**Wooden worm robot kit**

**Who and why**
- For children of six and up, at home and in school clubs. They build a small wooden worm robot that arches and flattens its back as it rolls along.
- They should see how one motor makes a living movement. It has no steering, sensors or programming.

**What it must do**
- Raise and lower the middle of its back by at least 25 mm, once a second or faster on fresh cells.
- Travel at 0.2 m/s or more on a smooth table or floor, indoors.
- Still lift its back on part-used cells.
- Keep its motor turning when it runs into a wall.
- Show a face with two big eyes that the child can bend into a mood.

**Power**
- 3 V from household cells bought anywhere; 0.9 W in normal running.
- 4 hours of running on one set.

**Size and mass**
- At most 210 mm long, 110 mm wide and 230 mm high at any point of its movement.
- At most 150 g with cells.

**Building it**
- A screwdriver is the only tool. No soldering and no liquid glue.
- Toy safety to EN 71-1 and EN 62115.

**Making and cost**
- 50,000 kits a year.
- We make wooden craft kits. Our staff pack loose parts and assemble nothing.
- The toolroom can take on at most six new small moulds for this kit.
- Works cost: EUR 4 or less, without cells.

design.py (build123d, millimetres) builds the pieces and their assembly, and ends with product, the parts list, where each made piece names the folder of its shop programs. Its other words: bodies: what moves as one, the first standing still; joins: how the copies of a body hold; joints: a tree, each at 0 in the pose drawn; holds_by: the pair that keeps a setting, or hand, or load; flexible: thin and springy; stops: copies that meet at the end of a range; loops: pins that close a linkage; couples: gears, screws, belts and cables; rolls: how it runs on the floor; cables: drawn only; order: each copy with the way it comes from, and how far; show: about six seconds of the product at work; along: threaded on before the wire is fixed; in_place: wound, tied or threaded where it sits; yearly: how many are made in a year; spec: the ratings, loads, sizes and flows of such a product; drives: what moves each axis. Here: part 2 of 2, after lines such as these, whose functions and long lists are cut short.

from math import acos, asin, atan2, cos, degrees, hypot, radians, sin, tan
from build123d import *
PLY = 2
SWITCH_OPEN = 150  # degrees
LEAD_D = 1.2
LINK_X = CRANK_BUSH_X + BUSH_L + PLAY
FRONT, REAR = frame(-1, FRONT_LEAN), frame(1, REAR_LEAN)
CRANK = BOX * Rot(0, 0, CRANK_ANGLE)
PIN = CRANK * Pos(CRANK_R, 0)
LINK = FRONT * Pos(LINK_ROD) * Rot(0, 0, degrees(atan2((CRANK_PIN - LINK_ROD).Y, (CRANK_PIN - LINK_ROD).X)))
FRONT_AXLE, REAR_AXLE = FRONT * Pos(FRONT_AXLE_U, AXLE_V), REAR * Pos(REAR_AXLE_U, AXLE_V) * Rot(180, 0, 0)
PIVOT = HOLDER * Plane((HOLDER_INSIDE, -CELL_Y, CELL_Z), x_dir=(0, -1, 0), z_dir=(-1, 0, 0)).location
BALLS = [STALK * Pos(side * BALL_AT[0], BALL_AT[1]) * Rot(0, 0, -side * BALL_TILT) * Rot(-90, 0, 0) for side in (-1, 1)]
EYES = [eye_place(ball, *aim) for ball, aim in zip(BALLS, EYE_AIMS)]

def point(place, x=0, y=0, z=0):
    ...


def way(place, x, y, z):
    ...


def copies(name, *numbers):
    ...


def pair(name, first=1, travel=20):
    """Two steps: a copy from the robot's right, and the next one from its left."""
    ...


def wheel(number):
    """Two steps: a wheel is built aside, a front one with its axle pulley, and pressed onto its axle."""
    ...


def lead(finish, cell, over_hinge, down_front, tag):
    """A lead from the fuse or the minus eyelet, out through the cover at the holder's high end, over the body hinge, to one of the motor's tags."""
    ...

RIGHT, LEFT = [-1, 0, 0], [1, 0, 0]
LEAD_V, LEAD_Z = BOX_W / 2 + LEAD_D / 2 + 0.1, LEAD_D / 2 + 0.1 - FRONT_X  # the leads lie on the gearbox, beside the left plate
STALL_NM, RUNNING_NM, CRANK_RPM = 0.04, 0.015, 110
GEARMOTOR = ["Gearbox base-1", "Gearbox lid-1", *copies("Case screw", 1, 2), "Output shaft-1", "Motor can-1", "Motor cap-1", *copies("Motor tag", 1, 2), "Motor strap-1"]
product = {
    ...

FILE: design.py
    "joints": [
        {"name": "crank", "type": "hinge", "on": "front frame", "moves": "cranks", "at": point(CRANK), "axis": LEFT},
        {"name": "body hinge", "type": "hinge", "on": "front frame", "moves": "rear frame", "at": point(FRONT), "axis": LEFT},
        {"name": "right link", "type": "hinge", "on": "cranks", "moves": "right link", "at": point(PIN, z=LINK_X + PLY / 2), "axis": LEFT},
        {"name": "left link", "type": "hinge", "on": "cranks", "moves": "left link", "at": point(PIN, z=-LINK_X - PLY / 2), "axis": LEFT},
        {"name": "front axle", "type": "hinge", "on": "front frame", "moves": "front wheels", "at": point(FRONT_AXLE), "axis": LEFT},
        {"name": "rear axle", "type": "hinge", "on": "rear frame", "moves": "rear wheels", "at": point(REAR_AXLE), "axis": LEFT},
        {"name": "switch", "type": "hinge", "on": "rear frame", "moves": "switch", "at": point(PIVOT), "axis": way(PIVOT, 0, 0, -1),
         "range": [0, SWITCH_OPEN], "holds_by": ["Switch blade-1", "Holder eyelet-3"]},
    ],
    "stops": [{"joint": "switch", "at": 0, "between": ["Switch blade-1", "Switch jaw-1"]}],
    "loops": [
        {"between": ["right link", "rear frame"], "at": point(LINK, z=LINK_X + PLY / 2), "axis": LEFT},
        {"between": ["left link", "rear frame"], "at": point(LINK, z=-LINK_X - PLY / 2), "axis": LEFT},
    ],
    "couples": [
        {"follows": "front axle", "drive": "crank", "between": ["Axle pulley-1", "Pulley-1"], "belt": "Right band-1"},
        {"follows": "front axle", "drive": "crank", "between": ["Axle pulley-2", "Pulley-2"], "belt": "Left band-1"},
    ],
    "drives": [{"joint": "crank", "by": ["Gearbox base-1", "Output shaft-1"], "rated": RUNNING_NM, "peak": STALL_NM, "speed": 6 * CRANK_RPM}],
    "rolls": {"along": [0, -1, 0], "wheels": [["front axle", "Tyre-1"], ["front axle", "Tyre-2"], ["rear axle", "Tyre-3"], ["rear axle", "Tyre-4"]], "driven_by": "front axle"},
    # One rail: 3 V from two alkaline AA cells in series, 0.3 A running and at most 1 A stalled, through a resettable fuse; no driver, brake, encoder or sensor.
    # Right cell's plus, eyelet, fuse, red lead, upper tag, motor, lower tag, black lead, eyelet, spring, left cell's minus;
    # the knife switch bridges the left cell's plus and the right cell's spring, and lifting it stops the motor.
    # The leads are laid once both frames are joined, and twisted onto the tags through the left window. They lie open on the gearbox,
    # and pass under the stem close to the hinge's axis, so that its swing only bends them.
    "cables": [
        lead("red plastic", 1, [((13, 9, -2), (-1, -0.3, 0.6)), ((0, 4.5, 4.5), (-1, -0.6, 0.3))],
             [((5, 3.6, -7.5), (1, -0.1, -0.3)), ((13, 7.5, LEAD_Z), (1, 0.8, 0)), ((23, LEAD_V, LEAD_Z), (1, 0, 0)), ((55, LEAD_V, LEAD_Z), (1, 0, 0)),
              ((68, 9, LEAD_Z), (1, -0.3, 0))], (0, (1, -0.3, 0))),
        lead("black plastic", -1, [((13, 8, 7.6), (-1, -0.3, 0)), ((0, 4, 7.6), (-1, -0.6, 0))],
             [((5, 2.4, LEAD_Z), (1, -0.1, 0)), ((13.5, 7.4, LEAD_Z + LEAD_D), (1, 1, 0.1)), ((23, LEAD_V, LEAD_Z + LEAD_D), (1, 0, 0)),
              ((55, LEAD_V, LEAD_Z + LEAD_D), (1, 0, 0)), ((68, 10.2, LEAD_Z + LEAD_D), (1, -0.15, 0)), ((80, 8, LEAD_Z + 0.4), (1, -0.3, 0)),
              ((86.5, 0, LEAD_Z), (0, -1, 0)), ((81, -6.2, LEAD_Z), (-1, 0, 0))], (1, (-1, 0.1, 0))),
    ],
    "order": [
        {"put": GEARMOTOR},
        {"put": ["Right front plate-1"], "from": RIGHT, "travel": 20},
        {"put": ["Left front plate-1"], "from": LEFT, "travel": 20},
        {"put": copies("Bolt", 1, 2), "from": RIGHT, "travel": 40},
        {"put": copies("Washer", 1, 2), "from": LEFT, "travel": 10},
        {"put": copies("Nut", 1, 2), "from": LEFT, "travel": 12},
        {"group": "rear frame", "steps": [
            {"put": ["Rear plate-1"]},
            {"put": copies("Slat", 1, 2), "from": LEFT, "travel": 10},
            {"put": ["Rear plate-2"], "from": LEFT, "travel": 10},
            {"put": copies("Foam tape", 1, 2), "from": way(REAR, 0, 1, 0), "travel": 15},
            {"put": ["Holder tray-1", *copies("Holder eyelet", 1, 2, 3, 4), *copies("Holder spring", 1, 2), "Switch jaw-1", "Switch blade-1", "Fuse-1", "Lead cover-1"],
             "from": way(REAR, 0, 1, 0), "travel": 15}]},
        {"put": ["@rear frame"], "from": way(REAR, 1, 0, 0), "travel": 40},
        {"put": ["Hinge rod-1"], "from": RIGHT, "travel": 45},
        *pair("Bush", 1),
        *pair("Pulley"),
        *pair("Pulley screw"),
        *pair("Crank pin"),
        {"put": ["Link rod-1"], "from": RIGHT, "travel": 70},
        *pair("Bush", 3, 30),
        *pair("Bush", 5),
        *pair("Bush", 9, 25),
        {"put": copies("Axle", 1, 2), "from": RIGHT, "travel": 50},
        *[step for n in range(1, 5) for step in wheel(n)],
        {"put": ["Right band-1", "Left band-1"], "in_place": "wound"},  # stretched over wheel and pulley, before the links bar the way
        *pair("Link", 1, 25),
        *pair("Bush", 7),
        *pair("Bush", 11),
        {"put": ["Eye stalk-1"], "in_place": "threaded"},
        *[{"put": [f"Eyeball-{n}"], "from": way(BALLS[n - 1], 0, 0, 1), "travel": 15} for n in (1, 2)],
        *[{"put": [f"Eye back-{n}", f"Eye dome-{n}", f"Pupil-{n}"], "from": way(EYES[n - 1], 0, 0, 1), "travel": 10} for n in (1, 2)],
        {"put": copies("Cell", 1, 2), "from": way(REAR, 0, 1, 0), "travel": 25},
    ],
    "show": [
        {"move": {"switch": 90}, "seconds": 0.6},
        {"move": {"switch": 0}, "seconds": 0.6},
        {"move": {"crank": 720}, "seconds": 5, "steady": True},
    ],
    "spec": {"grams": 128, "volts": 3, "watts": 0.9, "run_hours": 4, "size": [90, 150, 200]},
}
